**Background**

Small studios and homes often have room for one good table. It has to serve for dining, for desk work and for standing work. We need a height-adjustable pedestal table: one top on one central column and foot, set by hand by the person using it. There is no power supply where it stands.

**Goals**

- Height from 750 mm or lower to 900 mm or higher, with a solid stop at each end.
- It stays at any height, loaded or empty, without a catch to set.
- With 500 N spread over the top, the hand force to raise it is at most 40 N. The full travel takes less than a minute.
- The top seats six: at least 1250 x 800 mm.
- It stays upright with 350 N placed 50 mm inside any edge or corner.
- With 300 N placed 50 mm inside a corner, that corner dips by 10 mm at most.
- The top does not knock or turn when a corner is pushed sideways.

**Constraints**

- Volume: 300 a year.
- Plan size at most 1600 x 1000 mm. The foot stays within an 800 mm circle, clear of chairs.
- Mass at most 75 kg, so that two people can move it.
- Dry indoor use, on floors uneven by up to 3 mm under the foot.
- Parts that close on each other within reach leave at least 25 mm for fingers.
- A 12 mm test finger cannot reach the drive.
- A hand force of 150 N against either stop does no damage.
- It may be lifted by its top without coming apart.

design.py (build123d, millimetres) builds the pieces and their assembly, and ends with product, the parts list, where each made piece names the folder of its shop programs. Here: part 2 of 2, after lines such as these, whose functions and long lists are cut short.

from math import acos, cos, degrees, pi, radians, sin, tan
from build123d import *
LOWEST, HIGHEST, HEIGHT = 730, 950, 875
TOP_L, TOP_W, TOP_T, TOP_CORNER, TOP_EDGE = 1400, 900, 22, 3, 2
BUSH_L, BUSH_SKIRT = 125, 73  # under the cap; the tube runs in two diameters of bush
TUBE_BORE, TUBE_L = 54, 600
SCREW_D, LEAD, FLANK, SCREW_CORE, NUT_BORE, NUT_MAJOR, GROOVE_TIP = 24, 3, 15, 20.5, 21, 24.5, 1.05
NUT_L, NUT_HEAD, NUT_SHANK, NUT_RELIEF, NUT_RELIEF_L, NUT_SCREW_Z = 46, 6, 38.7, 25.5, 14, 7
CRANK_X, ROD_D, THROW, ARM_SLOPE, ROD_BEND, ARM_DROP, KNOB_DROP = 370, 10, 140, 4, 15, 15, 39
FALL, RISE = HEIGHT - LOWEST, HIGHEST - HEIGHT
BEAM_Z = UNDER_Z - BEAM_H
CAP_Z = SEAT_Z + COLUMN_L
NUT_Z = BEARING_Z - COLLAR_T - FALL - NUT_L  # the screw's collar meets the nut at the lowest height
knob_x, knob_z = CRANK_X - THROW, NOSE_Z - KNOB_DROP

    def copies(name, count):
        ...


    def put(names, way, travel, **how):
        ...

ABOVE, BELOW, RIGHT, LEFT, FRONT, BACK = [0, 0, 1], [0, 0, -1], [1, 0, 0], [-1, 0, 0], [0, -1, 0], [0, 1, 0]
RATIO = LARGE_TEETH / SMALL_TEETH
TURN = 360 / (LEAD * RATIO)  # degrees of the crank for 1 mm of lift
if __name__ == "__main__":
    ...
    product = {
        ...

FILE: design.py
        "joints": [
            {"name": "lift", "type": "slide", "on": "stand", "moves": "table", "at": [0, 0, CAP_Z], "axis": ABOVE, "range": [-FALL, RISE],
             "holds_by": ["Lead screw-1", "Lead nut-1"]},
            {"name": "spindle", "type": "hinge", "on": "table", "moves": "spindle", "at": [0, 0, BEAM_Z], "axis": ABOVE, "range": [-FALL * TURN * RATIO, RISE * TURN * RATIO]},
            {"name": "crank", "type": "hinge", "on": "table", "moves": "crank", "at": [CRANK_X, 0, BEAM_Z], "axis": ABOVE, "range": [-FALL * TURN, RISE * TURN]},
            {"name": "knob", "type": "hinge", "on": "crank", "moves": "knob", "at": [knob_x, 0, knob_z], "axis": ABOVE},
        ],
        "couples": [
            {"follows": "spindle", "drive": "crank", "ratio": RATIO, "between": ["Small sprocket-1", "Large sprocket-1"], "belt": "Chain-1"},
            {"follows": "lift", "drive": "spindle", "ratio": LEAD / 360, "between": ["Lead nut-1", "Lead screw-1"]},
        ],
        "stops": [
            {"joint": "lift", "at": RISE, "between": ["Stop washer-1", "Lead nut-1"]},
            {"joint": "lift", "at": -FALL, "between": ["Lead screw-1", "Lead nut-1"]},
        ],
        "order": [
            {"group": "post", "steps": [{"put": ["Foot-1"]}, put("Post-1", ABOVE, 30), put("Foot pin-1", FRONT, 50)]},
            {"group": "jack", "steps": [
                {"put": ["Lead screw-1"]}, put("Lead nut-1", BELOW, RISE + NUT_L + LEAD, lead=LEAD, at=[0, 0, NUT_Z]),
                put("Stop washer-1", BELOW, 10), put("Stop screw, thread lock-1", BELOW, 25),
                put("@post", BELOW, 150), put("Nut screw-1", FRONT, 20), put("Nut screw-2", BACK, 20),
                put(["Bearing lower race-1", "Bearing upper race-1"], ABOVE, 45)]},
            {"group": "cap", "steps": [{"put": ["Cap-1"]}, put("Guide bush-1", ABOVE, BUSH_L + 15)]},
            {"group": "right shoe", "steps": [{"put": ["Shoe-1"]}, put("Shoe screw-1", LEFT, 25)]},
            {"group": "left shoe", "steps": [{"put": ["Shoe-2"]}, put("Shoe screw-2", RIGHT, 25)]},
            {"group": "ring", "steps": [{"put": ["Slide ring-1"]}, put("@right shoe", RIGHT, 30), put("@left shoe", LEFT, 30)]},
            {"group": "pedestal", "steps": [
                {"put": ["Sliding tube-1"]}, put("Flange-1", ABOVE, 20), put("Journal bush-1", ABOVE, 15), put("@cap", BELOW, TUBE_L),
                put("@ring", BELOW, 40), put(["Ring screw-1", "Ring screw-2"], FRONT, 30), put(["Ring screw-3", "Ring screw-4"], BACK, 30),
                put("@jack", BELOW, 660), put("Lift washer-1", ABOVE, 20), put("Small sprocket-1", ABOVE, 20), put("Spindle pin-1", FRONT, 30),
                put("Column-1", BELOW, 600),  # over shoes that are pushed right in; they are then set through the key holes
                put(copies("Cap screw", 2), ABOVE, 25)]},
            {"group": "boss", "steps": [{"put": ["Crank boss-1"]}, put("Plain bearing-1", BELOW, 15), put("Plain bearing-2", ABOVE, 15)]},
            {"group": "handle", "steps": [
                {"put": ["Crank-1"]}, put("Knob-1", BELOW, 25), put("Knob screw, thread lock-1", BELOW, 30)]},
            {"group": "frame", "steps": [
                {"put": ["Beam-1"]}, put(copies("Cross tube", 2), ABOVE, 20), put("Beam lid-1", ABOVE, 20), put("Rail-1", FRONT, 20), put("Rail-2", BACK, 20),
                put(["Rail cap-1", "Rail cap-4"], LEFT, 40), put(["Rail cap-2", "Rail cap-3"], RIGHT, 40), put(copies("Stud", 4), ABOVE, 50),
                put("@boss", BELOW, 15), put(copies("Boss washer", 4), BELOW, 30),
                put(copies("Boss nut", 4), BELOW, 35),  # tightened once the chain is on and the boss is pulled outward
                put("@handle", BELOW, 65), put("Thrust washer-1", ABOVE, 35), put("Large sprocket-1", ABOVE, 30), put("Crank pin-1", FRONT, 80), put("Hole plug-1", BACK, 20)]},
            {"group": "top", "steps": [{"put": ["Top-1"]}, put([*copies("Insert", 8), "Thrust button-1"], BELOW, 20)]},
            {"put": ["Base-1"]}, put(copies("Glide", 6), BELOW, 20), put("Ballast-1", BELOW, 15), put(copies("Ballast screw", 6), BELOW, 25),
            put("@pedestal", ABOVE, 20), put(copies("Base washer", 6), BELOW, 70), put(copies("Column screw", 4) + copies("Foot screw", 2), BELOW, 70),
            put("@frame", ABOVE, 40), put(copies("Beam screw", 4), ABOVE, 50),
            {"put": ["Chain-1"], "in_place": "threaded"},  # open, under the lid and the cross tube, and closed beside the large sprocket
            put(copies("Spacer", 8), ABOVE, 20), put("@top", ABOVE, 20), put(copies("Top screw", 8), BELOW, 35),
        ],
        "show": [
            {"move": {"crank": RISE * TURN}, "seconds": 2.5, "steady": True},
            {"move": {"crank": -RISE * TURN}, "seconds": 4.5, "steady": True},
        ],

        "carries": [{"on": ["Top-1"], "newtons": 500}],
        "spec": {
            "size": [TOP_L, TOP_W, HEIGHT],
            "work": [{"drive": "crank", "by": "hand", "out": "lift", "travel": HIGHEST - LOWEST, "newtons": 500}],
            "loads": [{"on": "Top-1", "newtons": 300, "way": BELOW, "at": at} for at in ([TOP_L / 2 - 50, 0, HEIGHT], [0, 50 - TOP_W / 2, HEIGHT])]
            + [{"on": "Top-1", "newtons": 350, "way": BELOW, "at": [TOP_L / 2 - 50, 50 - TOP_W / 2, HEIGHT]}, {"joint": "crank", "newtons": 150}],
        },
    }
